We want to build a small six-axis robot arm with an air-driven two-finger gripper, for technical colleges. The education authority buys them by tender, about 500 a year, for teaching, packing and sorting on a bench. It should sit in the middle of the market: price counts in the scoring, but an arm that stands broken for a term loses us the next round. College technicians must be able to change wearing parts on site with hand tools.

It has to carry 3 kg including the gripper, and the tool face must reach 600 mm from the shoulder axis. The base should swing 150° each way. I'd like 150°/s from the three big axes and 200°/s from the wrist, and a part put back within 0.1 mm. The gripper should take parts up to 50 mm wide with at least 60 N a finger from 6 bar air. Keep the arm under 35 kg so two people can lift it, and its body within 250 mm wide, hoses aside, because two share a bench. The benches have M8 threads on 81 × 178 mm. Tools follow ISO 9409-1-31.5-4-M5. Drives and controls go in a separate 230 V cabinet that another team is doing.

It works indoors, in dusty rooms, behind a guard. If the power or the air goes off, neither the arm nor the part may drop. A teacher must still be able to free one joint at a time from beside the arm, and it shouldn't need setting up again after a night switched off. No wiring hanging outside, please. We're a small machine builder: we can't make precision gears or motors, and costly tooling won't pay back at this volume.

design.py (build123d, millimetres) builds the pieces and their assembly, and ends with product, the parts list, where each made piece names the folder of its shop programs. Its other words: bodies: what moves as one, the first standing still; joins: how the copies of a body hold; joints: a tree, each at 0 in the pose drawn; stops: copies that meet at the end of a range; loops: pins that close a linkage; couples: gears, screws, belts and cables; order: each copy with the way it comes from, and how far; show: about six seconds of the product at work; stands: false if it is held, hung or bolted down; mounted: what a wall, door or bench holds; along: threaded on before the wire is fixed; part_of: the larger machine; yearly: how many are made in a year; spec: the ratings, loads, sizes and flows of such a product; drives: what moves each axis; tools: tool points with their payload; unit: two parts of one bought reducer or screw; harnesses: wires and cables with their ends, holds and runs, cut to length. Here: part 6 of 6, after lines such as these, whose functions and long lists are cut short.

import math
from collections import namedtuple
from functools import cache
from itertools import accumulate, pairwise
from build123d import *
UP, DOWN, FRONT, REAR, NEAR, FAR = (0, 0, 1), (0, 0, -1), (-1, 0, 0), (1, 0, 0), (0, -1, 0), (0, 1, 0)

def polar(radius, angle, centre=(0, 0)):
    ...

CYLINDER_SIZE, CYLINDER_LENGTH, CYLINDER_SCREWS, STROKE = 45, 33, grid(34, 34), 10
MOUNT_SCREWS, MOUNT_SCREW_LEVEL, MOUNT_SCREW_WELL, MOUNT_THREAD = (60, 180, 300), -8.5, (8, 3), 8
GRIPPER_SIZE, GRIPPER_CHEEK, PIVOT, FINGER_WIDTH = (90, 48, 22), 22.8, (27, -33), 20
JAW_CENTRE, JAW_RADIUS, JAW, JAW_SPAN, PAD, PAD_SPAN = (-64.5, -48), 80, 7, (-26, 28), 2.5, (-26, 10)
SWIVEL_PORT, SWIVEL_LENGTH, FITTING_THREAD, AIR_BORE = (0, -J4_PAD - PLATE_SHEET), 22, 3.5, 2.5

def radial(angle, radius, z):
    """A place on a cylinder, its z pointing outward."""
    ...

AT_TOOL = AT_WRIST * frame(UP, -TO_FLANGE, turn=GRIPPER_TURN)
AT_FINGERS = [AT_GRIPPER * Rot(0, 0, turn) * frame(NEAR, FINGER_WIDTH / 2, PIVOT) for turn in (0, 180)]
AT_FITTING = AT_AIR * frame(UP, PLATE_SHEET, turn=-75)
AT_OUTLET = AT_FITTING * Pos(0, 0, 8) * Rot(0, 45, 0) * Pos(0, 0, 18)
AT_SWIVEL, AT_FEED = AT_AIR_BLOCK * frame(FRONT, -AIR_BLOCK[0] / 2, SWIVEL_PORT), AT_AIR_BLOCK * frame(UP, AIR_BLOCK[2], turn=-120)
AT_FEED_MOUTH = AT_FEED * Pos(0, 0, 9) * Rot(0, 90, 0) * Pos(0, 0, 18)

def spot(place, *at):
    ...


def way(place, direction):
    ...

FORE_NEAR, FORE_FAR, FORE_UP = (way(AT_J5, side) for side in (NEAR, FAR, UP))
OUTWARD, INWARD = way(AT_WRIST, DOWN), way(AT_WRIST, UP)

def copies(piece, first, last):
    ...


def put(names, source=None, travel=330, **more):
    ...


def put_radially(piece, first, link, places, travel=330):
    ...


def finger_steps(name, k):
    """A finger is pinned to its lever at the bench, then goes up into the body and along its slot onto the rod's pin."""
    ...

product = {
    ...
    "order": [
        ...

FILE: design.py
        {"group": "rear panel", "steps": [
            put(["Rear panel-1"]), put([*copies("Clinch nut M4", 1, 4)], FRONT), put(["Earth stud-1"], REAR),
            put(["Power socket housing-1", "Power socket insert-1", "Power plug hood-1", "Power plug gland-1", "Power plug latch-1", "Latch handle-1"], REAR),
            put([*copies("Cap screw M4x10", 7, 10)], REAR), put(["Encoder socket-1"], REAR), put([*copies("Jack post", 1, 2)], REAR), put([*copies("Nut M3", 1, 2)], FRONT),
            put(["Air inlet-1"], REAR), put(["Air inlet nut-1"], FRONT), put(["Lock nut M4-1"], FRONT)]},
        put(["Rear gasket-1"], REAR), put(["@rear panel"], REAR), put([*copies("Cap screw M3x8", 13, 19)], REAR),
        {"group": "battery", "steps": [
            put(["Battery plate-1"]), put([*copies("Standoff", 1, 4)], FAR), put(["Battery board-1"], NEAR), put([*copies("Button screw M3x6", 8, 11)], NEAR)]},
        put(["Side gasket-1"], FAR), put(["@battery"], FAR), put([*copies("Button screw M3x8", 1, 4)], FAR), put(["Side gasket-2"], NEAR), put(["Side plate-1"], NEAR), put([*copies("Button screw M3x8", 5, 8)], NEAR),
        put(["Bottom gasket-1"], DOWN), put(["Bottom plate-1"], DOWN), put([*copies("Button screw M3x8", 13, 18)], DOWN), put(["Shoulder gasket-1"], NEAR), put(["Shoulder belt cover-1"], NEAR),
        put([*copies("Cover screw M3x10", 1, 8)], NEAR), put(["Shoulder gasket-2"], FAR), put(["Shoulder cable cover-1"], FAR), put([*copies("Cover screw M3x10", 9, 16)], FAR),
        put(["Kidney gasket-1"], NEAR), put(["Kidney belt cover-1"], NEAR), put([*copies("Cover screw M3x10", 17, 24)], NEAR), put(["Kidney gasket-2"], FAR),
        put(["Kidney cable cover-1"], FAR), put([*copies("Cover screw M3x10", 25, 32)], FAR), put(["Forearm gasket-1"], FORE_NEAR),
        {"group": "forearm cover", "steps": [
            put(["Forearm belt cover-1"]), put(["Brake release key-1"], FORE_FAR)]},
        put(["@forearm cover"], FORE_NEAR), put([*copies("Cover screw M3x10", 33, 38)], FORE_NEAR), put(["Forearm gasket-2"], FORE_FAR),
        put(["Forearm cable cover-1"], FORE_FAR), put([*copies("Cover screw M3x10", 39, 45)], FORE_FAR), put(["Cap gasket-1"], REAR), put(["Elbow cap-1"], REAR),
        put([*copies("Cover screw M3x10", 46, 49)], REAR), put(["Encoder plug-1"], REAR), put([*copies("Plug lock screw", 1, 2)], REAR), put([*copies("Table bolt", 1, 4)], UP, 40),
        {"group": "adapter", "steps": [
            put(["Tool adapter-1"]), put(["Tool dowel-1"], INWARD)]},
        put(["@adapter"], OUTWARD), put([*copies("Cap screw M5x10", 3, 6)], OUTWARD),
        {"group": "gripper", "steps": [
            put(["Cylinder mount-1"]), put(["Cylinder body-1", "Piston-1"], OUTWARD),
            {"group": "clevis", "steps": [
                put(["Rod clevis-1"]), put(["Rod pin-1"], way(AT_TOOL, NEAR))]},
            put(["@clevis"], OUTWARD), put(["Gripper body-1"], OUTWARD), put([*copies("Washer M4", 19, 22)], OUTWARD), put([*copies("Cap screw M4x45", 1, 4)], OUTWARD),
            *finger_steps("far finger", 1), *finger_steps("near finger", 2), put([*copies("Cap screw M3x50", 1, 2)], way(AT_TOOL, NEAR)),
            put([*copies("Lock nut M3", 1, 2)], way(AT_TOOL, FAR)), put(["Insert M3-1"], way(AT_TOOL, FRONT)), put(["Button screw M3x6-12"], way(AT_TOOL, FRONT)),
            put(["Insert M3-2"], way(AT_TOOL, REAR)), put(["Button screw M3x6-13"], way(AT_TOOL, REAR)), put(["Breather-1"], way(AT_TOOL, FRONT)),
            put(["Cylinder elbow-1"], way(AT_TOOL, FRONT))]},
        put(["@gripper"], OUTWARD), *put_radially("Button screw M4x8", 1, AT_TOOL, [radial(angle, 0, 0) for angle in MOUNT_SCREWS], 40),
        put(["Shoulder line keeper-1"], NEAR), put(["Cap screw M3x8-20"], NEAR), put(["Arm line keeper-1"], NEAR), put(["Cap screw M3x8-21"], NEAR),
        put(["Forearm line keeper-1"], FORE_NEAR), put(["Cap screw M3x8-22"], FORE_NEAR), put(["Tool line clip-1"], FORE_NEAR), put(["Cap screw M3x40-1"], FORE_NEAR),
    ],
    "show": [
        {"move": {"J1": 40, "J2": 55, "J3": 5, "J5": -60, "J6": -40}, "seconds": 1.4},
        {"move": {"grip": STROKE}, "seconds": 0.4},
        {"move": {"J1": 0, "J2": -10, "J3": -10, "J4": 70, "J5": -45, "J6": 30}, "seconds": 1.4},
        {"move": {"J1": -70, "J2": 45, "J3": 25, "J4": 0, "J5": -70, "J6": 50}, "seconds": 1.5},
        {"move": {"grip": 0}, "seconds": 0.4},
        {"move": {"J1": 0, "J2": 0, "J3": 0, "J5": 0, "J6": 0}, "seconds": 1.3},
    ],
    "stands": False,  # it is bolted down
    "part_of": "work table of a robot cell",
    "mounted": ["Base-1", *copies("Table bolt", 1, 4)],
    "spec": {"grams": 28500,
             "flows": [{"of": "air", "bar": 6, "in": inlet, "out": outlet, "bore": 2} for inlet, outlet in (
                 (spot(AT_FEED_MOUTH, 0, 0, -1), spot(AT_SWIVEL, 0, 0, SWIVEL_LENGTH - 1)), (spot(AT_FITTING, 0, 0, -8), spot(AT_OUTLET, 0, 0, -1)))],
             "loads": [{"in": "Cylinder body-1", "bar": 6}, {"on": "Tool flange-1", "newtons": 30, "way": DOWN},
                       {"on": "Finger-1", "newtons": 100, "way": way(AT_FINGERS[0], REAR), "at": spot(AT_FINGERS[0], *polar(JAW_RADIUS, sum(PAD_SPAN) / 2, JAW_CENTRE), FINGER_WIDTH / 2)}]},
}
